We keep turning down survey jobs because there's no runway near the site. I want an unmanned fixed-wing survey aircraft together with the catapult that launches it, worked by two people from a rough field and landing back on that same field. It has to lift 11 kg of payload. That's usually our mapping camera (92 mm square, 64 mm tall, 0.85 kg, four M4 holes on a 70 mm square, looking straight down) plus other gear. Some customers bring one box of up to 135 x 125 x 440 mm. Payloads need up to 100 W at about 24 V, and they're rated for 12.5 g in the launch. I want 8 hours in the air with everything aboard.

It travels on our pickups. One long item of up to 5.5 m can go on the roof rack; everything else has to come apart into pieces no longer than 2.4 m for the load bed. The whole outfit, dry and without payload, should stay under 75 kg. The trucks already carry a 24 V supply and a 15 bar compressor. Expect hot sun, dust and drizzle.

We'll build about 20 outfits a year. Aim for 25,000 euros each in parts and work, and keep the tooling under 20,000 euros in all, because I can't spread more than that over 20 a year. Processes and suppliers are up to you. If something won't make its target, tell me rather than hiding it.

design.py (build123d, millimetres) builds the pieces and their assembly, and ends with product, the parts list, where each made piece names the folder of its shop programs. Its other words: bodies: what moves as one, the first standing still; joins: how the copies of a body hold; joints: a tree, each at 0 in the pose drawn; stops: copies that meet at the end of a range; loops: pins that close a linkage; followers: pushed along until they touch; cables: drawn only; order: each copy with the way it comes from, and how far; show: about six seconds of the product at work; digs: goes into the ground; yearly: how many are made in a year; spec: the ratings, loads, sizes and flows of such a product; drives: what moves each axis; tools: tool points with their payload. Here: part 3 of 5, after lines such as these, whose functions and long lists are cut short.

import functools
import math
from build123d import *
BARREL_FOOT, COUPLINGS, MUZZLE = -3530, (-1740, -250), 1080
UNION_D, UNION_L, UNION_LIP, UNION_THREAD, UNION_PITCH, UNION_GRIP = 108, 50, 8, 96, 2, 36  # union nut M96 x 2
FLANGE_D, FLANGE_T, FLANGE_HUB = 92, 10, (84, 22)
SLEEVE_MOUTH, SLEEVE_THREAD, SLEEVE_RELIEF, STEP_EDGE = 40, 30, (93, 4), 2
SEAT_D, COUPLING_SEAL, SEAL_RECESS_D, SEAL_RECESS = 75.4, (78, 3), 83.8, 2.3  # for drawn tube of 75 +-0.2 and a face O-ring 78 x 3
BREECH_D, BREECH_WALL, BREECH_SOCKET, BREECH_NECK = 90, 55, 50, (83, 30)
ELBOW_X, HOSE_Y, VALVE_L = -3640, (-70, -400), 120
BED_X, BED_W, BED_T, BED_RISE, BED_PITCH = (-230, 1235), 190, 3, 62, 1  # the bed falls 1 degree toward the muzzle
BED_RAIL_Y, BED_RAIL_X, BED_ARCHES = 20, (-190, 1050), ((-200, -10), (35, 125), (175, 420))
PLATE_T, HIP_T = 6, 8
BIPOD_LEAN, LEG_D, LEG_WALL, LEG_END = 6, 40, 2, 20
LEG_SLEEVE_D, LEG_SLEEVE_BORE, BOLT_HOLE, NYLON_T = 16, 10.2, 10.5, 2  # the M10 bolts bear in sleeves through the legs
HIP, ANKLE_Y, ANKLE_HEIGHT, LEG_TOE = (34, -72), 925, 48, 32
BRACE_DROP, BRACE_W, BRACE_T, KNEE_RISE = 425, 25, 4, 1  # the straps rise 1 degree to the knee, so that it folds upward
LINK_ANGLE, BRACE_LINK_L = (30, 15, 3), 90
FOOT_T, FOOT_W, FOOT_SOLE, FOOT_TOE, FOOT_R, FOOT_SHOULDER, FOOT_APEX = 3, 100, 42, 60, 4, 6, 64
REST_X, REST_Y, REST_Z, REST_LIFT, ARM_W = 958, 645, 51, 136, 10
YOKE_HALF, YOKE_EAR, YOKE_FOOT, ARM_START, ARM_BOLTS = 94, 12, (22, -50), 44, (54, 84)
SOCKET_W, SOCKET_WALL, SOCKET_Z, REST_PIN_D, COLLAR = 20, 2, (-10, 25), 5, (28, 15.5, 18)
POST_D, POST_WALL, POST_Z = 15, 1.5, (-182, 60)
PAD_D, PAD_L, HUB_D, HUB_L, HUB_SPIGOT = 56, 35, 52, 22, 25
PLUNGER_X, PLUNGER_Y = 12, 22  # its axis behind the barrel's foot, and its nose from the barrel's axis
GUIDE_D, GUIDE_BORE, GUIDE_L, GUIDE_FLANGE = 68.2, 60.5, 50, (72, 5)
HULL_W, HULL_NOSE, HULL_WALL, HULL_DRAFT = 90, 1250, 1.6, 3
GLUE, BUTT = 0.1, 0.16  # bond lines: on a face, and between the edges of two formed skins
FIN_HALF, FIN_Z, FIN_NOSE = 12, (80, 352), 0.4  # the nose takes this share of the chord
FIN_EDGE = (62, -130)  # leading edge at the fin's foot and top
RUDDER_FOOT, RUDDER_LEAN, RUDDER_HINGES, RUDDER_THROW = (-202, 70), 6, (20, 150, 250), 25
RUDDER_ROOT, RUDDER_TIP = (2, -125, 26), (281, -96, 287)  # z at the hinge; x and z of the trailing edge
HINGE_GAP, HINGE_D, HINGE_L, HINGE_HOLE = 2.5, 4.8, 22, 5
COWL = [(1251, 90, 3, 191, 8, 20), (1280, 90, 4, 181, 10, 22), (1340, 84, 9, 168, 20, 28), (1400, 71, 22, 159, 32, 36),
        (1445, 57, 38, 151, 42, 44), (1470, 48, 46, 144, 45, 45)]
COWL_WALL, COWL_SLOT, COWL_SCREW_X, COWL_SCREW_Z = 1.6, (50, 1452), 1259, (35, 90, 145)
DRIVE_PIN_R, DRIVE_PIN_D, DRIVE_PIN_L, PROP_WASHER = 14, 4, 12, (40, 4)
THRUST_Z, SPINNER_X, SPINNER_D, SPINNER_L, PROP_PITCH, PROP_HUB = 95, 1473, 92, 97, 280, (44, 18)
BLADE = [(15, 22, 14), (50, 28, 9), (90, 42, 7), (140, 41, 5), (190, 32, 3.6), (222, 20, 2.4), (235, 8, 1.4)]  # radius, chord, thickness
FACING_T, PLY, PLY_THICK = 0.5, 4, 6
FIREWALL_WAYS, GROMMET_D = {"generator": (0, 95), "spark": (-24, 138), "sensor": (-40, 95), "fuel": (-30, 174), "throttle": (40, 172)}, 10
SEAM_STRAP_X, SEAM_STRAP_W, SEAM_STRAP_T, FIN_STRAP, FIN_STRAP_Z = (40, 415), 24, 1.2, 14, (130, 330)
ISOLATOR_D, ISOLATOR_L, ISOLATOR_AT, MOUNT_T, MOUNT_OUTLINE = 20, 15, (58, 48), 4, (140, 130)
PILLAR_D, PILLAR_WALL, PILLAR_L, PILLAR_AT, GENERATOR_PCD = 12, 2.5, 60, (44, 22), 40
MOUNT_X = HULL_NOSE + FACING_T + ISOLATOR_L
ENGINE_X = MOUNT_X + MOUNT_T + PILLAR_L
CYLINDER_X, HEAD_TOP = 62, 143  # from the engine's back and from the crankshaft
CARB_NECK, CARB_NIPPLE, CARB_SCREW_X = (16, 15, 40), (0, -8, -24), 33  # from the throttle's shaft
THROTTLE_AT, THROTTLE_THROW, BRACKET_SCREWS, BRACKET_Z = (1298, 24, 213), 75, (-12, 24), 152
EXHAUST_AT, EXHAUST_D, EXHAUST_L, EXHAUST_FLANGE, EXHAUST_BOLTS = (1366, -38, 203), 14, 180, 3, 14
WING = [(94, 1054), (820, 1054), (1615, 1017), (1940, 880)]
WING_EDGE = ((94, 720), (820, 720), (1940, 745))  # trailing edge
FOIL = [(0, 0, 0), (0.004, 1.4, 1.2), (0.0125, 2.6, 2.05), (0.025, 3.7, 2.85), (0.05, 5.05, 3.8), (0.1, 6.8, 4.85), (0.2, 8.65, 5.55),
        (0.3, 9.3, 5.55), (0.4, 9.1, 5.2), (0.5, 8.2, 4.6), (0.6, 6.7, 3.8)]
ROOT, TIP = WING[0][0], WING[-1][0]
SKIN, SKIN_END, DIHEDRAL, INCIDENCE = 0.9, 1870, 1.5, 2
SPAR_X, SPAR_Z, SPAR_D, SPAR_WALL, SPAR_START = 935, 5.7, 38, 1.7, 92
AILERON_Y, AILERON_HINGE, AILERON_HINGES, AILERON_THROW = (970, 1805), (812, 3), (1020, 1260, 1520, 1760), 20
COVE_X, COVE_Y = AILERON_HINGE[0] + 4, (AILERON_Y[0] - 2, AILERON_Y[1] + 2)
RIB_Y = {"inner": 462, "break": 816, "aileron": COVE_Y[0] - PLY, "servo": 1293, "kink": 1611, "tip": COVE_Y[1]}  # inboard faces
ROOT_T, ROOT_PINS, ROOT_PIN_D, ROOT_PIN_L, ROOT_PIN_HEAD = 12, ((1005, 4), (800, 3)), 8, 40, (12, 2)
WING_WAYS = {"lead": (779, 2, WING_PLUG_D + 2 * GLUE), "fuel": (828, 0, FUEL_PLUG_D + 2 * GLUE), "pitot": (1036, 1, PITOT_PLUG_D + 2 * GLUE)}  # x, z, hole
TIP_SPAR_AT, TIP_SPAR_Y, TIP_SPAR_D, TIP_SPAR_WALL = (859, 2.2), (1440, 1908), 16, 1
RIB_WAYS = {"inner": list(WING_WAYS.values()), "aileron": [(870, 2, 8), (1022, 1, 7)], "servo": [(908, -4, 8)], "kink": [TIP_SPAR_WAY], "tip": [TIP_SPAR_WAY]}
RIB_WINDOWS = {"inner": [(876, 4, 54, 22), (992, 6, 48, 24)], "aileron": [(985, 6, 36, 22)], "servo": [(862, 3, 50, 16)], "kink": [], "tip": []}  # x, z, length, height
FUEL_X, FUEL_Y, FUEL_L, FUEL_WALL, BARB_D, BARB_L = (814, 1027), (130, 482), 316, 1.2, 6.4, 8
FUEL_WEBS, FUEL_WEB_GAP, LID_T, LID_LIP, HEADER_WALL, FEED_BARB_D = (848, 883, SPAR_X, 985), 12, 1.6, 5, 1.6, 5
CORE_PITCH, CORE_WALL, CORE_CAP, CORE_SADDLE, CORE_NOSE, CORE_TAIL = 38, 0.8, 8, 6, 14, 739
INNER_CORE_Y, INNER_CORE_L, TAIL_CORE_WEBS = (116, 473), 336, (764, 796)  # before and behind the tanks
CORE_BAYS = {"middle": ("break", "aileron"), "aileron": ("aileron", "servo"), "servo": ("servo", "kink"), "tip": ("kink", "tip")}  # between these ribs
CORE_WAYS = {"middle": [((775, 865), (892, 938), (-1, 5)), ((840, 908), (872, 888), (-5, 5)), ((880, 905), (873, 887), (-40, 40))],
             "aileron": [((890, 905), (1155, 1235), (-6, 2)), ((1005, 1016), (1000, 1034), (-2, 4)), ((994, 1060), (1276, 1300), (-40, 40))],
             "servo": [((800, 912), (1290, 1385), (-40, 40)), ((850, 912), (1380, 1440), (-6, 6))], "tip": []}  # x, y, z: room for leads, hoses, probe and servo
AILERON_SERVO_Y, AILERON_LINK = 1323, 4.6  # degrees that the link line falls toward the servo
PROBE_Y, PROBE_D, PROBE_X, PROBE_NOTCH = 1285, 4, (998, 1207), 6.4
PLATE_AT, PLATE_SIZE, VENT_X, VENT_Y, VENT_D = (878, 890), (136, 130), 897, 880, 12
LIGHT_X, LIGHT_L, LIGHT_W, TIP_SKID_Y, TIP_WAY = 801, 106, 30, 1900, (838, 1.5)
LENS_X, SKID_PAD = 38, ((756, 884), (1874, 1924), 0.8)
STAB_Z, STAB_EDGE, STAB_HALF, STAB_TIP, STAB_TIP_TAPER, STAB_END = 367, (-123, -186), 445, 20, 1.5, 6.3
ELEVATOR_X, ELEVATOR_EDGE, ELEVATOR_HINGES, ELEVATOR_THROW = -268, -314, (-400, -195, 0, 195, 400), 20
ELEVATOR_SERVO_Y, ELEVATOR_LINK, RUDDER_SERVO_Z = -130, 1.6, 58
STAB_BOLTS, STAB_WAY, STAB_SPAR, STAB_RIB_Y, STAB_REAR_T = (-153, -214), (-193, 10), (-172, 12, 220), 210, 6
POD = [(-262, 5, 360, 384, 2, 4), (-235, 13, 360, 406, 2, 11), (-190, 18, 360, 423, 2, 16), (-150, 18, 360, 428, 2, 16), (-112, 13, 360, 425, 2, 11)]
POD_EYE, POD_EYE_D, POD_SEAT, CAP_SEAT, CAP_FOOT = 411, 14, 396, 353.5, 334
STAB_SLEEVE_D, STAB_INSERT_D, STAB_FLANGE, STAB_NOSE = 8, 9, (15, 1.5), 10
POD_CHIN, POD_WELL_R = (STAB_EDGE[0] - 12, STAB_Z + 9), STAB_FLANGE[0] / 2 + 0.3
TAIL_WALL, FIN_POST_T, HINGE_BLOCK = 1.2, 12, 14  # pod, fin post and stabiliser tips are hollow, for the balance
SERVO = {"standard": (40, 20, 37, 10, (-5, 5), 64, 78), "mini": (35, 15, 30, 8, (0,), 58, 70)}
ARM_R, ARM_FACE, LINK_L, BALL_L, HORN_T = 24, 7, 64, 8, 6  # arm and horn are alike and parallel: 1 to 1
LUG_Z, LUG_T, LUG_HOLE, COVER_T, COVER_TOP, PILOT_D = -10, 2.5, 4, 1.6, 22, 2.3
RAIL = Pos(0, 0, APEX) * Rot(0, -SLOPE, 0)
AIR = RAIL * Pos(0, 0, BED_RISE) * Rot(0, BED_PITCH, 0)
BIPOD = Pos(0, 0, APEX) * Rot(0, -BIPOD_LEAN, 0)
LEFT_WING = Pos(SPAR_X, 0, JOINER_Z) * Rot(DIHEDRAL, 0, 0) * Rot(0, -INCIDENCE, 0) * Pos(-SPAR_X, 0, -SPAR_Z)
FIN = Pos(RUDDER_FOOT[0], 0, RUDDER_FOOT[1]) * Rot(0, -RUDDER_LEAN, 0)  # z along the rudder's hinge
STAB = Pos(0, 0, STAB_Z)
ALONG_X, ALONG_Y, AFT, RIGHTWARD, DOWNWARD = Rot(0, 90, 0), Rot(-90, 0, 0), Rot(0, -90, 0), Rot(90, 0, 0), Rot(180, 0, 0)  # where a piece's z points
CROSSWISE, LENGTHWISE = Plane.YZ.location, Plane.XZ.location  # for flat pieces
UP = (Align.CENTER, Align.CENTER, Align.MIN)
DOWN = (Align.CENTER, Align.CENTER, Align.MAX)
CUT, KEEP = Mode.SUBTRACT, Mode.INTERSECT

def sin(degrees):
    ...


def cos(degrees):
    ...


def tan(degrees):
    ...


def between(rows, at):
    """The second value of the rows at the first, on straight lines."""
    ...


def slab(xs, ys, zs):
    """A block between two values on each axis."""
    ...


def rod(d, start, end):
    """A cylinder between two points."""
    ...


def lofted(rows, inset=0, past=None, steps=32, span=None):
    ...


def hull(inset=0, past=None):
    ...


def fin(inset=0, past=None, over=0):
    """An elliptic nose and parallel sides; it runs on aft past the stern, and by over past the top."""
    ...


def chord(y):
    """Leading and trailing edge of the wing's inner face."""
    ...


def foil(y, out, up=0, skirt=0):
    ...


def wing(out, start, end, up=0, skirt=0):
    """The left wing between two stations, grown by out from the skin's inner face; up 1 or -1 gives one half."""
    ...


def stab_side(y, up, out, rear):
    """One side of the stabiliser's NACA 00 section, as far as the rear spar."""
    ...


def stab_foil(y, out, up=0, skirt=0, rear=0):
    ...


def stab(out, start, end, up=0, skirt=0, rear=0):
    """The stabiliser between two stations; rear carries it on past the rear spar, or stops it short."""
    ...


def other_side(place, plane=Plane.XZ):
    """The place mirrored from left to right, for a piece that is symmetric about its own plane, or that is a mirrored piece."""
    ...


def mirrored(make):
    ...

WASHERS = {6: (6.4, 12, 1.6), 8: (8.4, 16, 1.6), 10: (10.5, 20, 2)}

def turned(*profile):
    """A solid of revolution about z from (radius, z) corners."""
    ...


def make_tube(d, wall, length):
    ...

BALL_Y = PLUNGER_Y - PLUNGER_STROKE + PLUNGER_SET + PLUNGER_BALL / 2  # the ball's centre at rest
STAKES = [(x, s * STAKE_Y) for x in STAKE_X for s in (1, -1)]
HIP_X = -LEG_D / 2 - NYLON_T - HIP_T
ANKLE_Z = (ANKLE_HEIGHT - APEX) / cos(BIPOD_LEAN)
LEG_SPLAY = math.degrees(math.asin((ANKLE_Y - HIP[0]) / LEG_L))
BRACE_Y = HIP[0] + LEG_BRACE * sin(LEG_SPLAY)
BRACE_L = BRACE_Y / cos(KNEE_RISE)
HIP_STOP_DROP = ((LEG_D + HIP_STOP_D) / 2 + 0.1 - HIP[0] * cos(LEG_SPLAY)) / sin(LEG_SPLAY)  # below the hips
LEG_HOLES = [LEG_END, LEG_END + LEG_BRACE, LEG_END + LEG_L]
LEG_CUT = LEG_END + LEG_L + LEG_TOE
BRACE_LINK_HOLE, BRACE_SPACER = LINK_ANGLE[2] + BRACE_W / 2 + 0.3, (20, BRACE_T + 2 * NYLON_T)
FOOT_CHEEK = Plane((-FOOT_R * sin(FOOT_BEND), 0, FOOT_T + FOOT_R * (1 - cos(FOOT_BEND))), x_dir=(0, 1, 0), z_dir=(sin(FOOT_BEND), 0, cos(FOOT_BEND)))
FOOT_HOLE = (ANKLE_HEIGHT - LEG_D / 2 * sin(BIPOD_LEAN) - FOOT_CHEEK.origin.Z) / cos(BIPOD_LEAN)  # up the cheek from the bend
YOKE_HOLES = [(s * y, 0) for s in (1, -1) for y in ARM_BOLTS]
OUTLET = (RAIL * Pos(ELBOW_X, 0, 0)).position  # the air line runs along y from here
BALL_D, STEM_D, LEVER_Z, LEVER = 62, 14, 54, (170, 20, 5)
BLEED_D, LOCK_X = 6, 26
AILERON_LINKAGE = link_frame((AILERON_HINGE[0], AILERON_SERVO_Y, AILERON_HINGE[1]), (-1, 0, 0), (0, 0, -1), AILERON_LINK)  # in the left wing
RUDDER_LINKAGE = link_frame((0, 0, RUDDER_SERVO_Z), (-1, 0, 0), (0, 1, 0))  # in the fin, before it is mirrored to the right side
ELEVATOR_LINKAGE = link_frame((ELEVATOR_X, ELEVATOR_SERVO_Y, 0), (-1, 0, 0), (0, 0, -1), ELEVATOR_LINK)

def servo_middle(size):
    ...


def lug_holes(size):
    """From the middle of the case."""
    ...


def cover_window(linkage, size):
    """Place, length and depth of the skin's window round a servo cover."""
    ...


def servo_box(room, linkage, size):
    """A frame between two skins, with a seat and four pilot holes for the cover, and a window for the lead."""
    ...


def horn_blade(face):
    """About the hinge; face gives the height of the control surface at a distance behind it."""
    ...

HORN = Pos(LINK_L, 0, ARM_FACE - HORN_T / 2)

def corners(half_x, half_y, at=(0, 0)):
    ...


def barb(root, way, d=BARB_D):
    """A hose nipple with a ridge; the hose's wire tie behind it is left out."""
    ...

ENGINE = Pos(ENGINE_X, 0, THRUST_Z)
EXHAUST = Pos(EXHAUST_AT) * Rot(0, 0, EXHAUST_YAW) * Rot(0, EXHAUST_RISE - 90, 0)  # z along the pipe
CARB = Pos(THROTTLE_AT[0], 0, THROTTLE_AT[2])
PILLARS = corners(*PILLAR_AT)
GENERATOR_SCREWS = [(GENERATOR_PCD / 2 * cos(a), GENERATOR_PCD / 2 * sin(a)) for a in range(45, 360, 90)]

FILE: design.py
CRANK_NOSE, CRANK_TIP = SPINNER_X - ENGINE_X, SPINNER_X - ENGINE_X + 43
DRIVE_PINS, ROTOR_FLAT, ROTOR_SCREW_Z = [(0, DRIVE_PIN_R), (0, -DRIVE_PIN_R)], 5, 45
PLUG_CAP = ((CYLINDER_X + 22, 0, HEAD_TOP - 18), (CYLINDER_X + 54, 0, HEAD_TOP - 58))


def make_engine():
    """Upright four-stroke single with its intake behind the head; the origin is the crankshaft at the mounting lugs."""
    port = ENGINE.inverse() * EXHAUST
    with BuildPart() as engine:
        with Locations(ALONG_X):
            add(turned((0, 0), (42, 0), (42, 92), (34, 102), (22, 110), (18, CRANK_NOSE - 9), (0, CRANK_NOSE - 9)))
        with BuildSketch(Plane.YZ):
            RectangleRounded(2 * PILLAR_AT[0] + 16, 2 * PILLAR_AT[1] + 16, 8)
        extrude(amount=12)
        with Locations((CYLINDER_X, 0, 0)):
            Cylinder(25, HEAD_TOP - 40, align=UP)
            with Locations(*[(0, 0, z) for z in range(50, 98, 6)]):
                Cylinder(35, 2.2, align=UP)  # cooling fins
        for length, width, bottom, top in ((62, 56, HEAD_TOP - 45, HEAD_TOP - 18), (50, 44, HEAD_TOP - 19, HEAD_TOP)):
            with BuildSketch(Plane.XY.offset(bottom)):
                with Locations((CYLINDER_X, 0)):
                    RectangleRounded(length, width, 12)
            extrude(amount=top - bottom)
        fillet(engine.edges().group_by(Axis.Z)[-1], 8)
        add(rod(17, *PLUG_CAP))
        with Locations(ENGINE.inverse() * CARB):  # the intake, with a socket for the carburettor
            add(rod(CARB_NECK[0] + 8, (CARB_NECK[2] - 14, 0, 0), (ENGINE_X + CYLINDER_X - 20 - THROTTLE_AT[0], 0, 0)))
            add([rod(CARB_NECK[0] + 0.06, (0, 0, 0), (CARB_NECK[2], 0, 0)), rod(4, (CARB_SCREW_X, 0, 0), (CARB_SCREW_X, 0, 20))], mode=CUT)
        with BuildSketch(Plane(port)):
            SlotCenterToCenter(2 * EXHAUST_BOLTS, 18)
        extrude(amount=-26)
        add(port * slab((-9, 9), (0, 18), (-26, -4)))
        with Locations(port):
            Hole(EXHAUST_D / 2 - 1, 14)
            with GridLocations(2 * EXHAUST_BOLTS, 0, 2, 1):
                Hole(2, 12)  # M4
        add([rod(15.1, (0, 0, 0), (CRANK_NOSE, 0, 0)), *[rod(6, (0, y, z), (12, y, z)) for y, z in PILLARS]], mode=CUT)
    return engine.part


def make_carburettor():
    shaft = Vector(0, THROTTLE_AT[1], 0)
    with BuildPart() as body:
        Box(*[2 * CARB_NECK[1]] * 3)
        fillet(body.edges().filter_by(Axis.X), 3)
        add([rod(CARB_NECK[0], (0, 0, 0), (CARB_NECK[2], 0, 0)), rod(13, (0, 0, 0), shaft), rod(4.5, CARB_NIPPLE, (*CARB_NIPPLE[:2], 0))])
        add(rod(32, (-32, 0, 0), (-CARB_NECK[1], 0, 0)))  # air filter
        add(rod(6.1, shaft, shaft - (0, 30, 0)), mode=CUT)
    return body.part


def make_crankshaft():
    with BuildPart() as shaft:
        add(turned((0, -26), (6, -26), (6, -6), (9, -6), (9, -0.2), (7.5, -0.2), (7.5, CRANK_NOSE - 8.8), (20, CRANK_NOSE - 8.8), (20, CRANK_NOSE), (5, CRANK_NOSE),
                   (5, CRANK_TIP), (2.5, CRANK_TIP), (2.5, CRANK_TIP - 20), (0, CRANK_TIP - 20)))
        with Locations(*[(x, y, CRANK_NOSE) for x, y in DRIVE_PINS]):
            Cylinder(DRIVE_PIN_D / 2, DRIVE_PIN_L, align=UP)
        add(slab((ROTOR_FLAT, 7), (-6, 6), (-26, -9)), mode=CUT)  # flat for the generator's set screw
    return shaft.part


def make_generator_stator():
    """Centred in the rotor with a shim before its screws are tightened."""
    with BuildPart() as stator:
        add(turned((0, 0), (26, 0), (26, 10), (31, 10), (31, 28), (0, 28)))
        with Locations(*GENERATOR_SCREWS):
            Cylinder(2, 9, align=UP, mode=CUT)
    return stator.part


def make_generator_rotor():
    with BuildPart() as rotor:
        add(turned((31.5, 8), (37, 8), (37, 33), (12, 35), (12, PILLAR_L - 6), (6.01, PILLAR_L - 6), (6.01, 30), (31.5, 30)))
        add(rod(4, (0, 0, ROTOR_SCREW_Z), (13, 0, ROTOR_SCREW_Z)), mode=CUT)  # M4
    return rotor.part


MOUNT_WAYS = [(y, z - THRUST_Z) for name, (y, z) in FIREWALL_WAYS.items() if name in ("generator", "spark")]
BRACKET_HOLES = [(y, BRACKET_Z - THRUST_Z) for y in BRACKET_SCREWS]


def make_engine_mount():
    with BuildPart() as plate:
        with BuildSketch():
            with Locations((0, 5)):
                RectangleRounded(*MOUNT_OUTLINE, 12)
            with Locations(*corners(*ISOLATOR_AT), *PILLARS):
                Circle(3.3, mode=CUT)
            with Locations(*GENERATOR_SCREWS):
                Circle(2.25, mode=CUT)
            with Locations(*BRACKET_HOLES):
                Circle(2, mode=CUT)  # M4
            with Locations(*MOUNT_WAYS):
                Circle(GROMMET_D / 2, mode=CUT)
            with Locations((0, -41)):
                SlotOverall(76, 18, mode=CUT)
            with GridLocations(2 * PILLAR_AT[0] + 4, 0, 2, 1):
                SlotOverall(30, 20, mode=CUT)
        extrude(amount=MOUNT_T)
    return plate.part


def make_engine_pillar():
    return make_tube(PILLAR_D, PILLAR_WALL, PILLAR_L)


def make_throttle_bracket():
    x, y, z = THROTTLE_AT[0] + servo_middle("standard"), THROTTLE_AT[1] + LUG_Z, THROTTLE_AT[2] - LINK_L
    case, width = SERVO["standard"][:2]
    face = MOUNT_X + MOUNT_T
    with BuildPart() as bracket:
        add(slab((face, face + 5), (BRACKET_SCREWS[0] - 7, BRACKET_SCREWS[1] + 7), (BRACKET_Z - 7, z + 17)))
        add(slab((face, x + case / 2 + 8), (y - 11, y), (z - 9, z + 17)))
        with Locations((x, y, z)):
            Box(case + 0.8, 40, width + 0.8, mode=CUT)
        with Locations(*[Pos(x + u, y, z + v) * ALONG_Y for u, v in lug_holes("standard")]):
            Hole(PILOT_D / 2, 12)
        with Locations(*[Pos(face + 5, at, BRACKET_Z) * ALONG_X for at in BRACKET_SCREWS]):
            Hole(2.25, 6)
    return bracket.part


def make_exhaust_flange():
    with BuildPart() as flange:
        with BuildSketch():
            SlotCenterToCenter(2 * EXHAUST_BOLTS, 20)
            Circle(EXHAUST_D / 2 + 0.1, mode=CUT)
            with GridLocations(2 * EXHAUST_BOLTS, 0, 2, 1):
                Circle(2.25, mode=CUT)
        extrude(amount=EXHAUST_FLANGE)
    return flange.part


def make_exhaust_pipe():
    return make_tube(EXHAUST_D, 1, EXHAUST_L)


PROP_X = 4  # the spinner's back plate


def make_propeller():
    with BuildPart() as propeller:
        sections = []
        for radius, width, thick in BLADE:
            twist = min(math.degrees(math.atan(PROP_PITCH / (2 * math.pi * radius))), 30)
            plane = Plane((radius, 0, PROP_HUB[1] / 2), x_dir=(0, cos(twist), sin(twist)), z_dir=(1, 0, 0))
            sections.append(Wire(Edge.make_ellipse(width / 2, thick / 2, plane)))
        blade = Solid.make_loft(sections)
        Cylinder(PROP_HUB[0] / 2, PROP_HUB[1], align=UP)
        add([blade, Rot(0, 0, 180) * blade])
        Hole(5.05)
        with Locations(*DRIVE_PINS):
            Cylinder(DRIVE_PIN_D / 2 + 0.05, DRIVE_PIN_L - 2, align=UP, mode=CUT)
    return propeller.part


def make_spinner_plate():
    with BuildPart() as plate:
        add(make_tube(SPINNER_D, SPINNER_D / 2 - 5.05, PROP_X))
        with Locations(*DRIVE_PINS):
            Hole(DRIVE_PIN_D / 2 + 0.05)
    return plate.part


def make_propeller_washer():
    return make_tube(PROP_WASHER[0], PROP_WASHER[0] / 2 - 5.1, PROP_WASHER[1])


SPINNER_SEAT = 87


def make_spinner():
    radius = lambda f: 6 + (SPINNER_D / 2 - 6) * (1 - f ** 1.7)
    at = lambda f, wall: (radius(f) - wall, PROP_X + f * (SPINNER_L - PROP_X))
    with BuildPart() as cone:
        with BuildSketch(Plane.XZ):
            with BuildLine():
                outer = Spline(*[at(f, 0) for f in (0, 0.2, 0.4, 0.6, 0.8, 1)])
                inner = Spline(*[at(f, 1.5) for f in (0, 0.2, 0.4, 0.6, 0.8)])
                Polyline(outer @ 1, (4.6, SPINNER_L), (4.6, SPINNER_SEAT), (2.7, SPINNER_SEAT), (2.7, (inner @ 1).Y), inner @ 1)
                Line(outer @ 0, inner @ 0)
            make_face()
        revolve(axis=Axis.Z)
        with BuildSketch(Plane.YZ):
            RectangleRounded(34, 2 * (PROP_X + PROP_HUB[1] + 3), 6)
        extrude(amount=SPINNER_D, both=True, mode=CUT)
    return cone.part


def make_cowling():
    """Open on top round the cylinder head; the cooling air leaves through the chin."""
    start, end = COWL[0][0], COWL[-1][0]
    with BuildPart() as cowl:
        add(lofted(COWL, steps=12))
        add(lofted(COWL, COWL_WALL, steps=12, span=(start - 1, end - COWL_WALL)), mode=CUT)
        add(rod(70, (end - 5, 0, THRUST_Z), (end + 1, 0, THRUST_Z)), mode=CUT)
        with BuildSketch(Plane.XY.offset(THRUST_Z + 42)):
            with Locations((start, 0)):
                RectangleRounded(2 * (COWL_SLOT[1] - start), 2 * COWL_SLOT[0], 40)
        extrude(amount=100, mode=CUT)
        with BuildSketch():
            with Locations((start + 40, 0)):
                with GridLocations(0, 22, 1, 4):
                    SlotOverall(50, 12)
        extrude(amount=20, mode=CUT)
        with Locations(*[Pos(COWL_SCREW_X, 0, z) * ALONG_Y for z in COWL_SCREW_Z]):
            Hole(1.6)
    return cowl.part


COWL_CLEAT = (15, 11)


def make_cowl_cleat():
    with BuildPart() as cleat:
        Box(COWL_CLEAT[0], COWL_CLEAT[1], COWL_SCREW_Z[-1] - COWL_SCREW_Z[0] + 16, align=(Align.MIN, Align.MAX, Align.CENTER))
        with Locations(*[Pos(COWL_SCREW_X - HULL_NOSE - FACING_T, 0, z - COWL_SCREW_Z[1]) * ALONG_Y for z in COWL_SCREW_Z]):
            Hole(PILOT_D / 2)
    return cleat.part


# ================================================================ Wing
# A strip of skin 30 wide between two caps buckles at a strain of 0.34 %; 4 g gives 0.14 % outboard of the tanks, and 25 K of sun 0.12 % more

def wedge(x, y, up, out=SKIN):
    """A point on the flat rear part of the upper (1) or lower (-1) face."""
    slope = FOIL[-1][1 if up > 0 else 2] / 100 / (1 - FOIL[-1][0])
    return Vector(x, y, up * ((x - chord(y)[1]) * slope + out * math.hypot(1, slope)))


VENT = Vector(VENT_X, VENT_Y, WING_WAYS["fuel"][1])


def wing_skin(up):
    with BuildPart() as skin:
        add(wing(SKIN, ROOT, SKIN_END, up))
        add(wing(0, ROOT - 2, SKIN_END + 2, up, 3), mode=CUT)
        split(bisect_by=Plane((0, 0, up * BUTT / 2), z_dir=(0, 0, up)))
        with BuildSketch():
            with Locations((COVE_X - 100, sum(COVE_Y) / 2)):
                RectangleRounded(200, COVE_Y[1] - COVE_Y[0], 3)
            with Locations((chord(PROBE_Y)[0], PROBE_Y)):
                Circle(PROBE_NOTCH / 2)
            if up < 0:
                place, length, depth = cover_window(AILERON_LINKAGE, "standard")
                with Locations((place.position.X, place.position.Y)):
                    RectangleRounded(length, depth, 3)
                with Locations((VENT.X, VENT.Y)):
                    Circle(VENT_D / 2 + 0.5)
        extrude(amount=50, both=True, mode=CUT)
    return skin.part


@functools.cache
def make_left_upper_skin():
    return wing_skin(1)


@functools.cache
def make_left_lower_skin():
    return wing_skin(-1)


def make_right_upper_skin():
    return mirrored(make_left_upper_skin)


def make_right_lower_skin():
    return mirrored(make_left_lower_skin)


def make_wing_spar():
    return make_tube(SPAR_D, SPAR_WALL, RIB_Y["kink"] + PLY - SPAR_START)


def make_tip_spar():
    """Carries the tip skid's load in to the main spar, 75 N m against 35 in a landing; the light's lead runs through it."""
    return make_tube(TIP_SPAR_D, TIP_SPAR_WALL, TIP_SPAR_Y[1] - TIP_SPAR_Y[0])


def lattice(start, end, xs, webs, bands=()):
    """Webs along the span with a cap under each skin, tied by bands at both ends; in front, a strap behind the leading edge's seam."""
    first, last = start + CORE_CAP, end - CORE_CAP
    with BuildPart() as room:
        add(wing(-GLUE - CORE_WALL, start - 1, end + 1))
        add([slab((x - t / 2, x + t / 2), (0, TIP), (-50, 50)) for x, t in webs], mode=CUT)
    with BuildPart() as frame_work:
        add(wing(-GLUE, start, end))
        add(slab(xs, (0, TIP), (-50, 50)), mode=KEEP)
        add(room.part, mode=CUT)
        with BuildSketch():
            Polygon((xs[0] - 1, first), *[(chord(y)[0] - CORE_NOSE, y) for y in (first, last)], (xs[0] - 1, last), align=None)
            with Locations(*[(x, start) for x, _ in webs]):
                Rectangle(CORE_CAP, TIP, mode=CUT)
            for y in bands:
                with Locations((SPAR_X, y)):
                    Rectangle(TIP, CORE_CAP, mode=CUT)
        extrude(amount=50, both=True, mode=CUT)
    return frame_work.part


@functools.cache
def core(name):
    """Fills a bay between two ribs; its saddles tie the skins to the spars."""
    inner, outer = CORE_BAYS[name]
    start, end, rear = RIB_Y[inner] + PLY + GLUE, RIB_Y[outer] - GLUE, CORE_TAIL if name == "middle" else COVE_X + PLY_THICK + GLUE
    spars = [(SPAR_X, SPAR_Z, SPAR_D, (0, RIB_Y["kink"])), (*TIP_SPAR_AT, TIP_SPAR_D, TIP_SPAR_Y)]
    spars = [(x, z, d, ys) for x, z, d, ys in spars if ys[0] < end and ys[1] > start]
    places = [x for x in (SPAR_X + k * CORE_PITCH for k in range(-5, 3)) if rear + CORE_CAP / 2 < x < chord(start)[0] - CORE_NOSE - CORE_CAP]
    wall = (TIP_SPAR_Y[0] + 2, TIP_SPAR_Y[0] + 6)  # holds the tip spar's inner end
    with BuildPart() as piece:
        add(lattice(start, end, (rear, WING[0][1]), [(x, CORE_SADDLE if x in [spar[0] for spar in spars] else CORE_WALL) for x in places],
                    (CORE_WAYS[name][0][1][1] + CORE_CAP / 2, sum(wall) / 2) if name == "servo" else ()))
        if name == "servo":
            add(wing(-GLUE - CORE_WALL / 2, *wall) & slab((rear + 1, places[-2]), (0, TIP), (-50, 50)))
        add([slab(*way) for way in CORE_WAYS[name]] + [rod(d + 2 * GLUE, (x, ys[0], z), (x, ys[1], z)) for x, z, d, ys in spars], mode=CUT)
    return piece.part


def make_left_middle_core():
    return core("middle")


def make_left_aileron_core():
    return core("aileron")


def make_left_servo_core():
    return core("servo")


def make_left_tip_core():
    return core("tip")


def make_right_middle_core():
    return mirrored(make_left_middle_core)


def make_right_aileron_core():
    return mirrored(make_left_aileron_core)


def make_right_servo_core():
    return mirrored(make_left_servo_core)


def make_right_tip_core():
    return mirrored(make_left_tip_core)


INNER_CORE_SPAN = (INNER_CORE_Y[0], INNER_CORE_Y[0] + INNER_CORE_L)


def make_tail_core():
    return lattice(*INNER_CORE_SPAN, (TAIL_CORE_WEBS[0] - CORE_CAP, TAIL_CORE_WEBS[1] + CORE_CAP), [(x, CORE_WALL) for x in TAIL_CORE_WEBS])


def make_nose_strap():
    """Laps both skins behind the leading edge's seam."""
    start, end = INNER_CORE_SPAN
    with BuildPart() as strap:
        add(wing(-GLUE, start, end))
        split(bisect_by=Plane.YZ.offset(WING[0][1] - CORE_NOSE))
        add(wing(-GLUE - CORE_WALL, start - 1, end + 1), mode=CUT)
    return strap.part


def flat(wire, y):
    return Plane.XZ.offset(-y).to_local_coords(Face(wire))


def rib(name):
    """Ribs within the aileron's span end at the rear spar; the others where they get too thin."""
    y = RIB_Y[name] + PLY
    end = COVE_X + PLY_THICK if name in ("servo", "kink") else chord(y)[1] + 12
    with BuildPart() as plate:
        with BuildSketch():
            add(flat(foil(y, -GLUE), y))
            split(bisect_by=Plane.YZ.offset(end))
            if RIB_Y[name] <= RIB_Y["kink"]:
                with Locations((SPAR_X, SPAR_Z)):
                    Circle(SPAR_D / 2 + GLUE, mode=CUT)
            for x, z, d in RIB_WAYS[name]:
                with Locations((x, z)):
                    Circle(d / 2, mode=CUT)
            for x, z, length, height in RIB_WINDOWS[name]:
                with Locations((x, z)):
                    SlotOverall(length, height, mode=CUT)
        extrude(amount=PLY)
    return plate.part


def make_inner_rib():
    return rib("inner")


def make_aileron_rib():
    return rib("aileron")


def make_servo_rib():
    return rib("servo")


def make_kink_rib():
    return rib("kink")


def make_tip_rib():
    return rib("tip")


def make_rear_spar():
    edge = lambda y, up: (y, wedge(COVE_X, y, up, -GLUE / 2).Z)
    with BuildPart() as spar:
        with BuildSketch():
            Polygon(edge(COVE_Y[0], -1), edge(COVE_Y[1], -1), edge(COVE_Y[1], 1), edge(COVE_Y[0], 1), align=None)
            with Locations(*[(y, AILERON_HINGE[1]) for y in AILERON_HINGES]):
                Circle(HINGE_HOLE / 2, mode=CUT)
        extrude(amount=PLY_THICK)
    return spar.part


@functools.cache
def make_left_root_rib():
    """Closes the wing; its face leans with the dihedral to lie on the fuselage's side."""
    outer = ROOT + ROOT_T
    with BuildPart() as closure:
        add([wing(SKIN, ROOT - 8, ROOT - GLUE), wing(-GLUE, ROOT - 1, outer) & slab((WING_EDGE[0][1] + 8, 1100), (0, 200), (-50, 50))])
        add(LEFT_WING.inverse() * slab((600, 1200), (0, HULL_W + GLUE), (0, 400)), mode=CUT)
        for x, z, d in [(SPAR_X, SPAR_Z, SPAR_D + 2 * GLUE), *WING_WAYS.values(), *[(*p, ROOT_PIN_D + 2 * GLUE) for p in ROOT_PINS]]:
            add(rod(d, (x, 50, z), (x, outer, z)), mode=CUT)
        with BuildSketch(Plane.XZ.offset(-outer)):
            with Locations((875, 5)):
                SlotOverall(66, 28)
            with Locations((977, 6)):
                Ellipse(16, 19)
        extrude(amount=ROOT_T, mode=CUT)
    return closure.part


def make_right_root_rib():
    return mirrored(make_left_root_rib)


ROOT_STUD_THREAD = 16


def make_root_pin():
    with BuildPart() as pin:
        Cylinder(ROOT_PIN_D / 2, ROOT_PIN_L, align=UP)
        chamfer(pin.edges().sort_by(Axis.Z)[-1], 1)
        Cylinder(ROOT_PIN_HEAD[0] / 2, ROOT_PIN_HEAD[1], align=DOWN)
    return pin.part


def make_root_stud():  # M8 at its tip
    return make_root_pin()


TANK_START, TANK_END = FUEL_Y[0], FUEL_Y[0] + FUEL_L


def tank_section(inset, start, end):
    """A length of the wing tank round the spar, less inset."""
    with BuildPart() as body:
        add(wing(-GLUE - inset, start, end))
        add(slab((FUEL_X[0] + inset, FUEL_X[1] - inset), (0, TIP), (-50, 50)), mode=KEEP)
        add(rod(SPAR_D + 2 * (GLUE + inset), (SPAR_X, start, SPAR_Z), (SPAR_X, end, SPAR_Z)), mode=CUT)
    return body.part


@functools.cache
def make_left_wing_tank():
    """Threaded on the spar and bonded to both skins. Webs tie roof to floor against the launch's surge of 15 kPa, at 9 MPa.
    All its cells open at the outboard end, so that it is cleaned and lined before the lid goes on. The inboard barb feeds."""
    x, z, _ = WING_WAYS["fuel"]
    with BuildPart() as room:
        add(tank_section(FUEL_WALL, TANK_START + FUEL_WALL, TANK_END))
        add([slab((at - CORE_WALL / 2, at + CORE_WALL / 2), (TANK_START + FUEL_WEB_GAP, TANK_END - FUEL_WEB_GAP), (-50, 50)) for at in FUEL_WEBS], mode=CUT)
    with BuildPart() as tank:
        add([tank_section(0, TANK_START, TANK_END - LID_T), barb((x, TANK_START, z), (0, -1, 0))])
        add(room.part, mode=CUT)
        add(rod(4.4, (x, TANK_START - BARB_L, z), (x, TANK_START + 5, z)), mode=CUT)
    return tank.part


@functools.cache
def make_left_tank_lid():
    """Its barb draws from the top, so that two tanks fill and drain in series."""
    (x, z, _), face = WING_WAYS["fuel"], TANK_END - LID_T
    riser = ((x, face - 2.8, z), (SPAR_X - 30, face - 2.8, 22.5))
    with BuildPart() as lid:
        add(tank_section(FUEL_WALL + GLUE, face - LID_LIP, face + 1))
        add(tank_section(2 * FUEL_WALL, face - LID_LIP - 1, TANK_END), mode=CUT)
        add([tank_section(0, face, TANK_END), barb((x, TANK_END, z), (0, 1, 0)), rod(BARB_D, *riser), slab((x - 4.5, x + 4.5), (face - 7, face), (z - 4.5, z + 4.5))])
        add([rod(4.4, (x, face - 5.4, z), (x, TANK_END + BARB_L, z)), rod(4, *riser)], mode=CUT)
    return lid.part


def make_right_wing_tank():
    return mirrored(make_left_wing_tank)


def make_right_tank_lid():
    return mirrored(make_left_tank_lid)


@functools.cache
def make_left_servo_box():
    return servo_box(wing(-GLUE, AILERON_SERVO_Y - 40, AILERON_SERVO_Y + 80), AILERON_LINKAGE, "standard")


def make_right_servo_box():
    return mirrored(make_left_servo_box)


# The aileron lies on its flat lower face, with its leading edge along y
AILERON_EDGE = [wedge(AILERON_HINGE[0] - HINGE_GAP - 1.3, y, -1) for y in AILERON_Y]
AILERON = Plane(AILERON_EDGE[0], x_dir=AILERON_EDGE[0] - wedge(chord(AILERON_Y[0])[1], AILERON_Y[0], -1),
                z_dir=(AILERON_EDGE[0] - wedge(chord(AILERON_Y[0])[1], AILERON_Y[0], -1)).cross(AILERON_EDGE[1] - AILERON_EDGE[0]))
AILERON_TAIL = [AILERON.to_local_coords(wedge(chord(y)[1] - SKIN, y, 1)) for y in AILERON_Y]
AILERON_RISE = (AILERON.to_local_coords(wedge(AILERON_HINGE[0], AILERON_Y[0], 1)) - AILERON_TAIL[0]).normalized()
AILERON_SOCKETS = [[AILERON.to_local_coords(Vector(x, y, AILERON_HINGE[1])) for x in (AILERON_HINGE[0], AILERON_HINGE[0] - HINGE_L - 1)] for y in AILERON_HINGES]


@functools.cache
def make_left_aileron():
    with BuildPart() as aileron:
        for tail, y in zip(AILERON_TAIL, (0, AILERON_Y[1] - AILERON_Y[0])):
            with BuildSketch(Plane.XZ.offset(-y)):
                Polygon((tail.X, 0), (0, 0), (0, tail.Z - tail.X * AILERON_RISE.Z / AILERON_RISE.X), (tail.X, tail.Z), align=None)
        loft(ruled=True)
        add([rod(HINGE_HOLE, *ends) for ends in AILERON_SOCKETS], mode=CUT)
    return aileron.part


def make_right_aileron():
    return mirrored(make_left_aileron)


@functools.cache
def make_left_wing_tip():
    with BuildPart() as cap:
        spigot = wing(-2 * GLUE, SKIN_END - 12, SKIN_END + 1) & slab((chord(SKIN_END)[1] + 8, WING[0][1]), (0, TIP), (-50, 50))  # its tail is cut blunt
        add([wing(SKIN, SKIN_END + GLUE, TIP), spigot])
        add(wing(-1.4, SKIN_END - 13, TIP - 2.5), mode=CUT)
        (x, z), socket = TIP_SPAR_AT, (TIP_SKID_Y - 8, TIP_SPAR_Y[1])
        add(wing(-0.7, *socket) & slab((x - 60, x + 14), socket, (-50, 50)))  # a rib over the skid
        add(rod(TIP_SPAR_D + 2 * GLUE, (x, SKIN_END, z), (x, TIP_SPAR_Y[1], z)), mode=CUT)
        with Locations(Pos(TIP_WAY[0], TIP, TIP_WAY[1]) * ALONG_Y):
            Hole(3.5, 5)
    return cap.part


def make_right_wing_tip():
    return mirrored(make_left_wing_tip)


def make_tip_light():
    with BuildPart() as light:
        with BuildSketch():
            SlotOverall(LIGHT_L, 22)
        extrude(amount=LIGHT_W - 6)
        fillet(light.edges().group_by(Axis.Z)[-1], 8)
        with Locations((0, 0, LIGHT_W - 6)):
            with GridLocations(8, 0, 7, 1):
                Box(3, 24, 8, mode=CUT)  # cooling ribs
        with Locations((LIGHT_L / 2 + 6, 0, 0)):
            Box(16, 8, 3, align=UP)
            with Locations((6, 0, 0)):
                add(turned((0, 0), (7, 0), (7, 13), (4, 16), (0, 16)))  # forward lamp
    return light.part


def make_light_lens():
    with BuildPart() as lens:
        Cylinder(7, 6, align=UP)
        fillet(lens.edges().sort_by(Axis.Z)[-1], 4)
    return lens.part


@functools.cache
def make_left_tip_skid():
    nose, tail = chord(TIP_SKID_Y)
    with BuildPart() as skid:
        with BuildSketch(Plane.XZ.offset(-TIP_SKID_Y)) as side:
            Polygon((tail + 22, -1), (tail + 30, -19), (nose - 55, -23), (nose - 22, -3), align=None)
            fillet(side.vertices().filter_by_position(Axis.Y, -30, -10), 8)
        extrude(amount=6, both=True)
        xs, ys, thickness = SKID_PAD
        add(wing(SKIN + GLUE + thickness, *ys) & slab(xs, ys, (-30, -1)))
        add(wing(SKIN + GLUE, SKIN_END, TIP), mode=CUT)
    return skid.part


def make_right_tip_skid():
    return mirrored(make_left_tip_skid)


@functools.cache
def make_left_wing_plate():
    """The framed plate under the wing; the tank vent opens inside the frame."""
    span = (PLATE_AT[1] - PLATE_SIZE[1] / 2 - 2, PLATE_AT[1] + PLATE_SIZE[1] / 2 + 2)
    with BuildPart() as frame_bar:
        with BuildSketch():
            with Locations(PLATE_AT):
                RectangleRounded(PLATE_SIZE[0] - 8, PLATE_SIZE[1] - 50, 8)
                RectangleRounded(PLATE_SIZE[0] - 22, PLATE_SIZE[1] - 72, 4, mode=CUT)
        extrude(amount=-40)
        add(wing(SKIN + 4.5, *span), mode=KEEP)
    with BuildPart() as plate:
        with BuildSketch():
            with Locations(PLATE_AT):
                RectangleRounded(*PLATE_SIZE, 6)
        extrude(amount=-40)
        add(wing(SKIN + 1.4, *span), mode=KEEP)
        add(frame_bar.part)
        add(wing(SKIN + GLUE, *span), mode=CUT)
        with Locations(VENT):
            Hole(VENT_D / 2 + GLUE)
    return plate.part


def make_right_wing_plate():
    return mirrored(make_left_wing_plate)


def make_vent_valve():
    """Passes air both ways. Its float shuts on fuel, so that the low spout can't siphon the tanks; what its relief lets by spills clear of the wing."""
    with BuildPart() as valve:
        add([rod(VENT_D, (0, 0, -20), (0, 0, 6)), rod(BARB_D, (0, 0, 0), (-14, 0, 0)), rod(4, (0, 0, -45), (0, 0, 0))])
    return valve.part


PROBE_MOUNT_W = 2 * (RIB_Y["servo"] - PROBE_Y)


def make_probe_mount():
    y = RIB_Y["servo"]
    with BuildPart() as mount:
        with BuildSketch():
            add(flat(foil(y, -GLUE), y))
            split(bisect_by=Plane.YZ.offset(PROBE_X[0] + 8))
        extrude(amount=PROBE_MOUNT_W / 2, both=True)
        add(rod(PROBE_NOTCH - 2 * GLUE, (chord(y)[0] - 6, 0, 0), (chord(y)[0] + 16, 0, 0)))  # ferrule
        with Locations(Pos(PROBE_X[0], 0, 0) * ALONG_X):
            Cylinder(PROBE_D / 2 + GLUE, 120, mode=CUT)
    return mount.part

def make_pitot_probe():
    return make_tube(PROBE_D, 0.5, PROBE_X[1] - PROBE_X[0])


# ================================================================ Tail

@functools.cache
def fin_room():
    return Part() + hull(HULL_WALL + GLUE) + fin(HULL_WALL + GLUE)


def make_fin_post():
    """Closes the stern, stiffens the fin and takes the rudder's hinges."""
    half = FIN_HALF - HULL_WALL - GLUE - TAIL_WALL
    with BuildPart() as post:
        add(FIN * slab((HINGE_GAP, HINGE_GAP + FIN_POST_T), (-30, 30), (-20, RUDDER_HINGES[-1] + 12)))
        add(fin_room(), mode=KEEP)
        for low, high in zip(RUDDER_HINGES, RUDDER_HINGES[1:]):  # a channel between the hinges, open forward
            add(FIN * slab((HINGE_GAP + TAIL_WALL, HINGE_GAP + FIN_POST_T), (-half, half), (low + HINGE_BLOCK / 2, high - HINGE_BLOCK / 2)), mode=CUT)
        with Locations(*[FIN * Pos(0, 0, z) * ALONG_X for z in RUDDER_HINGES]):
            Hole(HINGE_HOLE / 2)
    return post.part


def make_fin_strap():
    """Laps both shells behind the fin's leading edge."""
    edge = lambda z: between(list(zip(FIN_Z, FIN_EDGE)), z)
    with BuildPart() as strap:
        with BuildSketch(Plane.XZ):
            Polygon(*[(edge(z) + 5, z) for z in FIN_STRAP_Z], *[(edge(z) - FIN_STRAP, z) for z in FIN_STRAP_Z[::-1]], align=None)
        extrude(amount=2 * FIN_HALF, both=True)
        add(fin(HULL_WALL + GLUE), mode=KEEP)
    return strap.part


def make_rudder_servo_box():
    with BuildPart() as box:
        add(servo_box(fin(HULL_WALL + GLUE), FIN * RUDDER_LINKAGE, "standard"))
        mirror(about=Plane.XZ, mode=Mode.REPLACE)
    return box.part


def make_fin_cap():
    """Saddle for the stabiliser, with two flanged M5 inserts from below."""
    with BuildPart() as cap:
        add(fin(0, None, 12) & slab((-300, 0), (-20, 20), (FIN_Z[1] + GLUE, STAB_Z - 3)))
        add(fin(HULL_WALL + GLUE, None, 1) & slab((-300, FIN_EDGE[1] - 3), (-20, 20), (CAP_FOOT, STAB_Z)))
        add(FIN * slab((-100, HINGE_GAP), (-50, 50), (0, 400)), mode=CUT)
        add(STAB * stab(SKIN + GLUE / 2, -30, 30), mode=CUT)
        with Locations(*[(x, 0, CAP_SEAT) for x in STAB_BOLTS]):
            Hole(STAB_INSERT_D / 2 + GLUE)
        with Locations((STAB_WAY[0], 0, CAP_SEAT)):
            Hole(STAB_WAY[1] / 2)
    return cap.part


def flanged(d, bore, length):
    """The flange stands on z = 0, and the shank points to -z."""
    with BuildPart() as bush:
        Cylinder(STAB_FLANGE[0] / 2, STAB_FLANGE[1], align=UP)
        Cylinder(d / 2, length, align=DOWN)
        Hole(bore / 2)
    return bush.part


def make_stabiliser_insert():
    return flanged(STAB_INSERT_D, 5, CAP_SEAT - CAP_FOOT)


def make_stabiliser_sleeve():
    """The screw is tightened on metal, through this sleeve on the insert; the two flanges hold the tail with 5 MPa."""
    return flanged(STAB_SLEEVE_D, 5.5, POD_SEAT - CAP_SEAT)


def rudder_body(wall):
    wires = []
    for way, (nose_z, tail_x, tail_z) in ((1, RUDDER_ROOT), (-1, RUDDER_TIP)):
        half = [(-HINGE_GAP - wall, 5), (-HINGE_GAP - 2 - wall, FIN_HALF - wall), (-HINGE_GAP - 14, FIN_HALF - 0.5 - wall), (tail_x + 10 * wall, 0.9)]
        outline = half + [(x, -y) for x, y in reversed(half)]
        wires.append(Wire.make_polygon([(x, y, nose_z + (tail_z - nose_z) * x / tail_x + way * wall) for x, y in outline]))
    return Solid.make_loft(wires, ruled=True)


RUDDER_HORN = other_side(RUDDER_LINKAGE * HORN, Plane.XY)


def make_rudder():
    with BuildPart() as room:
        add(rudder_body(1))
        with Locations(*[Pos(0, 0, z) * AFT for z in RUDDER_HINGES]):
            Cylinder(4.5, HINGE_L + 3, align=UP, mode=CUT)
        with Locations(*[(0, 0, z) for z in (RUDDER_HORN.position.Z, 110, 200)]):
            Box(150, 2 * FIN_HALF, 1.2, mode=CUT)  # ribs, open toward the trailing edge
    with BuildPart() as rudder:
        add(rudder_body(0))
        add(room.part, mode=CUT)
        with Locations(RUDDER_HORN):
            add(horn_blade(lambda x: FIN_HALF - 0.7 - 0.065 * (x - 5)))
        with Locations(*[Pos(0, 0, z) * AFT for z in RUDDER_HINGES]):
            Cylinder(HINGE_HOLE / 2, HINGE_L + 1, align=UP, mode=CUT)
        with Locations(*[Pos(0, 0, z) * AFT for z in (80, 180, 270)]):
            Cylinder(3, 5, align=UP, mode=CUT)  # lets the powder out
    return rudder.part


STAB_HOLES = [*[(x, STAB_SLEEVE_D + 0.5) for x in STAB_BOLTS], STAB_WAY]


def stab_skin(up):
    with BuildPart() as skin:
        add(stab(SKIN, -STAB_HALF, STAB_HALF, up))
        add(stab(0, -STAB_HALF - 2, STAB_HALF + 2, up, 3, 2), mode=CUT)
        split(bisect_by=Plane((0, 0, up * BUTT / 2), z_dir=(0, 0, up)))
        with BuildSketch():
            for x, d in STAB_HOLES:
                with Locations((x, 0)):
                    Circle(d / 2)
            if up < 0:
                place, length, depth = cover_window(ELEVATOR_LINKAGE, "mini")
                with Locations((place.position.X, place.position.Y)):
                    RectangleRounded(length, depth, 3)
        extrude(amount=30, both=True, mode=CUT)
    return skin.part


def make_upper_stabiliser_skin():
    return stab_skin(1)


def make_lower_stabiliser_skin():
    return stab_skin(-1)


def make_stabiliser_core():
    with BuildPart() as core:
        add(stab(-GLUE, -15, 15, rear=-HINGE_L))
        add([rod(d, (x, 0, -20), (x, 0, 20)) for x, d in STAB_HOLES], mode=CUT)
        add([rod(STAB_SPAR[1] + 2 * GLUE, (STAB_SPAR[0], -30, 0), (STAB_SPAR[0], 30, 0))], mode=CUT)
        add(slab((STAB_WAY[0] - 4, STAB_WAY[0] + 4), (-30, 0), (-20, 4)), mode=CUT)  # the servo's lead
    return core.part


def stabiliser_strap(start, end):
    """Laps both skins behind the leading edge's seam."""
    nose = lambda y: between([(0, STAB_EDGE[0]), (STAB_HALF, STAB_EDGE[1])], y)
    with BuildPart() as strap:
        with BuildSketch():
            Polygon((0, start), (0, end), *[(nose(y) - STAB_NOSE, y) for y in (end, start)], align=None)
        extrude(amount=20, both=True)
        add(stab(-GLUE, start - 1, end + 1), mode=KEEP)
        add(stab(-GLUE - CORE_WALL, start - 2, end + 2), mode=CUT)
    return strap.part


def make_inner_stabiliser_strap():
    return stabiliser_strap(16, STAB_RIB_Y - 1)


def make_outer_stabiliser_strap():
    return stabiliser_strap(STAB_RIB_Y + PLY + 1, STAB_HALF - 11)


def make_stabiliser_spar():
    return make_tube(STAB_SPAR[1], 1, 2 * STAB_SPAR[2])


def make_stabiliser_rib():
    y = STAB_RIB_Y + PLY
    with BuildPart() as plate:
        with BuildSketch():
            add(flat(stab_foil(y, -GLUE, rear=-STAB_REAR_T), y))
            with Locations((STAB_SPAR[0], 0)):
                Circle(STAB_SPAR[1] / 2 + GLUE, mode=CUT)
        extrude(amount=PLY)
    return plate.part


STAB_REAR_L = 2 * (STAB_HALF - 10)
STAB_REAR_SECTION = [(ELEVATOR_X + HINGE_GAP + x, s * (STAB_END - GLUE + x * 0.085)) for x, s in ((0, -1), (STAB_REAR_T, -1), (STAB_REAR_T, 1), (0, 1))]
ELEVATOR_L = 2 * (STAB_HALF + STAB_TIP)
ELEVATOR_SECTION = [(ELEVATOR_X - HINGE_GAP, -7), (ELEVATOR_X - HINGE_GAP, 7), (ELEVATOR_EDGE, 1), (ELEVATOR_EDGE, -1)]


def strip(section, length, hole_from, hole_to):
    with BuildPart() as bar:
        with BuildSketch(Plane.XZ):
            Polygon(*section, align=None)
        extrude(amount=length / 2, both=True)
        add([rod(HINGE_HOLE, (hole_from, y, 0), (hole_to, y, 0)) for y in ELEVATOR_HINGES], mode=CUT)
    return bar.part


def make_stabiliser_rear_spar():
    return strip(STAB_REAR_SECTION, STAB_REAR_L, ELEVATOR_X, ELEVATOR_X + HINGE_L)


def make_elevator():
    return strip(ELEVATOR_SECTION, ELEVATOR_L, ELEVATOR_X, ELEVATOR_X - HINGE_L - 1)


def stab_room(y, out):
    """Section of the tip's hollow, one wall inside its outline; the nose stays solid."""
    upper, lower = (stab_side(y, up, out - TAIL_WALL, -0.5 - TAIL_WALL)[0][3:] for up in (1, -1))
    return Wire([Edge.make_spline(upper), Edge.make_line(upper[-1], lower[-1]), Edge.make_spline(lower[::-1]), Edge.make_line(lower[0], upper[0])])


def make_stabiliser_tip():
    stations = (STAB_REAR_L / 2, -2 * GLUE), (STAB_HALF + STAB_TIP / 2, -2 * GLUE), (STAB_HALF + STAB_TIP - TAIL_WALL, -STAB_TIP_TAPER)
    with BuildPart() as tip:
        add(Solid.make_loft([stab_foil(STAB_HALF + GLUE, SKIN), stab_foil(STAB_HALF + STAB_TIP, -STAB_TIP_TAPER)], ruled=True))
        add(stab(-2 * GLUE, STAB_REAR_L / 2 + GLUE, STAB_HALF + 1, rear=-0.5))
        add(Solid.make_loft([stab_room(*station) for station in stations], ruled=True), mode=CUT)
    return tip.part


def make_elevator_servo_box():
    return servo_box(stab(-GLUE, ELEVATOR_SERVO_Y - 40, ELEVATOR_SERVO_Y + 70), ELEVATOR_LINKAGE, "mini")


def make_fin_pod():
    """Holds the pilot's camera, and clamps the stabiliser with two bolts."""
    front = POD[-1][0]
    with BuildPart() as room:  # open toward the stabiliser
        add(lofted(POD, TAIL_WALL, steps=10))
        add(slab((POD[0][0] + 5 * TAIL_WALL, front - TAIL_WALL), (-30, 30), (STAB_Z, 500)), mode=KEEP)
        add(slab((POD_CHIN[0] - TAIL_WALL, 0), (-30, 30), (300, POD_CHIN[1] + 2 * TAIL_WALL)), mode=CUT)
        add(rod(POD_EYE_D + 2 * (GLUE + TAIL_WALL), (front, 0, POD_EYE), (STAB_BOLTS[0], 0, POD_EYE)), mode=CUT)
        with Locations(*[(x, 0, STAB_Z) for x in STAB_BOLTS]):
            Cylinder(POD_WELL_R + TAIL_WALL, 100, align=UP, mode=CUT)  # a post under each bolt
            Box(2 * TAIL_WALL, 60, POD_SEAT - STAB_Z, align=UP, mode=CUT)  # and its web to the sides
    with BuildPart() as pod:
        add(lofted(POD, steps=10))
        add(room.part, mode=CUT)
        add(slab((POD_CHIN[0], 0), (-30, 30), (300, POD_CHIN[1])), mode=CUT)
        add(slab((-300, 0), (-30, 30), (300, STAB_Z)), mode=CUT)
        add(STAB * stab(SKIN + GLUE / 2, -30, 30), mode=CUT)
        add([rod(POD_EYE_D + 2 * GLUE, (front, 0, POD_EYE), (front - 20, 0, POD_EYE)), rod(6, (front, 0, POD_EYE), (STAB_WAY[0] + 10, 0, POD_EYE))], mode=CUT)
        with Locations(*[(x, 0, POD_SEAT) for x in STAB_BOLTS]):
            Cylinder(POD_WELL_R, 50, align=UP, mode=CUT)
            Hole(STAB_SLEEVE_D / 2 + GLUE)
    return pod.part


def make_pod_camera():
    return make_tube(POD_EYE_D, 0, 50)


# ================================================================ Where each copy stands

HERE = Location()
SIDES = (1, -1)  # left, right
OUTWARD, INWARD = {1: ALONG_Y, -1: RIGHTWARD}, {1: RIGHTWARD, -1: ALONG_Y}


def on_barrel(x, turn=ALONG_X):
    return RAIL * Pos(x, 0, 0) * turn


def raised(places, z):
    return [place * Pos(0, 0, z) for place in places]


def bolted(name, seats, d):
    """Bolt, washer and nut for seats of (place under the head with z toward the nut, grip)."""
    washers = [place * Pos(0, 0, grip) for place, grip in seats]
    return {f"{name} bolt": [place * DOWNWARD for place, _ in seats], f"{name} washer": washers, f"{name} nut": raised(washers, WASHERS[d][2])}


def cross_pin(x, length, z=0):
    return RAIL * Pos(x, -length / 2, z) * ALONG_Y


UNIONS = [x - SLEEVE_MOUTH for x in COUPLINGS]
ANKLES = [BIPOD * Pos(-LEG_D / 2, s * ANKLE_Y, ANKLE_Z) for s in SIDES]
LEGS = [BIPOD * Pos(0, s * HIP[0], HIP[1]) * Rot(180 + s * LEG_SPLAY, 0, 0) * Pos(0, 0, -LEG_END) for s in SIDES]
POSTS = [RAIL * Pos(REST_X, s * REST_Y, POST_Z[0]) for s in SIDES]
COLLARS = [RAIL * Pos(REST_X, s * REST_Y, SOCKET_Z[0] - REST_LIFT - COLLAR[2]) * Rot(0, 0, 90 - s * 90) for s in SIDES]
HIPS = [BIPOD * Pos(HIP_X, s * HIP[0], HIP[1]) * ALONG_X for s in SIDES]
BRACE_X = {1: -LEG_D / 2 - NYLON_T - BRACE_T, -1: -LEG_D / 2 - BRACE_SPACER[1] - BRACE_T}  # the straps' rear faces
BRACE_PIVOTS = [BIPOD * Pos(BRACE_X[s], s * BRACE_Y, -BRACE_DROP) * ALONG_X for s in SIDES]
KNEE = BIPOD * Pos(BRACE_X[1] + BRACE_T, 0, BRACE_Y * tan(KNEE_RISE) - BRACE_DROP) * AFT
KNEE_GRIP = 2 * BRACE_T + NYLON_T + LINK_ANGLE[2]
PLUNGERS = [RAIL * Pos(BARREL_FOOT - PLUNGER_X, s * PLUNGER_Y, 0) * OUTWARD[s] for s in SIDES]
VALVE = Pos(OUTLET.X, HOSE_Y[1] - VALVE_L / 2, OUTLET.Z)
SAFETY_PIN, GUIDE = VALVE * Pos(LOCK_X, 0, LEVER_Z + LEVER[2]), on_barrel(MUZZLE - GUIDE_L)
SADDLE_X = MUZZLE + GUIDE_FLANGE[1]
SADDLE = on_barrel(SADDLE_X)
LAUNCHER = {
    "Rear barrel": [on_barrel(BARREL_FOOT)], "Middle barrel": [on_barrel(COUPLINGS[0])], "Front barrel": [on_barrel(COUPLINGS[1])],
    "Lower coupling sleeve": [on_barrel(UNIONS[0])], "Upper coupling sleeve": [on_barrel(UNIONS[1])], "Coupling flange": [on_barrel(x, AFT) for x in UNIONS],
    "Coupling seal": [on_barrel(x + SEAL_RECESS / 2) for x in UNIONS], "Coupling nut": [on_barrel(x - FLANGE_T - UNION_LIP) for x in UNIONS],
    "Plunger body": PLUNGERS, "Plunger ball": raised(PLUNGERS, BALL_Y - PLUNGER_Y),
    "Breech": [on_barrel(BARREL_FOOT - BREECH_WALL)], "Spade": [Pos(0, PLATE_T / 2, 0) * LENGTHWISE], "Sole": [HERE],
    "Ground stake": [Pos(x, y, PLATE_T) for x, y in STAKES],
    "Bed": [AIR * Pos(0, 0, -BED_T)], "Bed rail": [RAIL * Pos(0, s * BED_RAIL_Y + PLATE_T / 2, 0) * LENGTHWISE for s in SIDES],
    "Hip plate": [BIPOD * Pos(HIP_X, 0, 0) * CROSSWISE], "Hip stop": [BIPOD * Pos(HIP_X + HIP_T, 0, HIP[1] - HIP_STOP_DROP) * ALONG_X],
    "Leg": LEGS, "Leg cap": [leg * DOWNWARD for leg in LEGS] + raised(LEGS, LEG_CUT),
    "Leg sleeve": [leg * Pos(-LEG_D / 2, 0, z) * ALONG_X for leg in LEGS for z in LEG_HOLES],
    "Brace": [BIPOD * Pos(BRACE_X[s], s * BRACE_Y, -BRACE_DROP) * Rot(-s * KNEE_RISE, 0, 0) * Pos(0, -s * BRACE_L / 2, 0) * CROSSWISE for s in SIDES],
    "Brace link": [KNEE * Pos(BRACE_LINK_HOLE, 0, KNEE_GRIP) * Plane(Vector(), x_dir=(-1, 0, 0), z_dir=(0, -1, 0)).location],
    "Brace spacer": raised(BRACE_PIVOTS[1:], BRACE_T),
    "Friction washer": raised(HIPS, HIP_T) + raised(HIPS, HIP_T + NYLON_T + LEG_D) + raised([BRACE_PIVOTS[0], KNEE], BRACE_T),
    "Foot": [Pos(ankle.position - FOOT_CHEEK.from_local_coords((0, FOOT_HOLE))) for ankle in ANKLES],
    **bolted("Hip", [(hip, HIP_T + LEG_D + 2 * NYLON_T) for hip in HIPS], 10),
    **bolted("Foot", [(ankle * Pos(-FOOT_T, 0, 0) * ALONG_X, FOOT_T + LEG_D) for ankle in ANKLES], 10),
    **bolted("Brace", [(seat, LEG_D / 2 - BRACE_X[s]) for s, seat in zip(SIDES, BRACE_PIVOTS)], 10), **bolted("Knee", [(KNEE, KNEE_GRIP)], 10),
    "Rest yoke": [RAIL * Pos(REST_X + ARM_W / 2, 0, 0) * CROSSWISE], "Rest arm": [RAIL * Pos(REST_X, s * ARM_START, 0) * OUTWARD[s] for s in SIDES],
    "Arm screw": [RAIL * Pos(REST_X - ARM_W / 2, y, z) * AFT for y, z in YOKE_HOLES],
    "Rest socket": [RAIL * Pos(REST_X, s * REST_Y, SOCKET_Z[0]) for s in SIDES], "Rest pin": [RAIL * Pos(REST_X + SOCKET_W / 2, s * REST_Y, 0) * ALONG_X for s in SIDES],
    "Rest collar": COLLARS, "Thumb screw": [collar * Pos(0, POST_D / 2 + 16, COLLAR[2] / 2) * ALONG_Y for collar in COLLARS],
    "Rest post": POSTS, "Post cap": [post * DOWNWARD for post in POSTS], "Rest hub": [RAIL * Pos(REST_X, s * REST_Y, REST_Z) for s in SIDES],
    "Rest pad": [RAIL * Pos(REST_X + t * HUB_L / 2, s * REST_Y, REST_Z) * turn for t, turn in ((1, ALONG_X), (-1, AFT)) for s in SIDES],
    "Elbow": [RAIL * Pos(ELBOW_X, 0, 0)], "Hose tail": [Pos(OUTLET.X, y, OUTLET.Z) * INWARD[s] for s, y in zip(SIDES, HOSE_Y)],
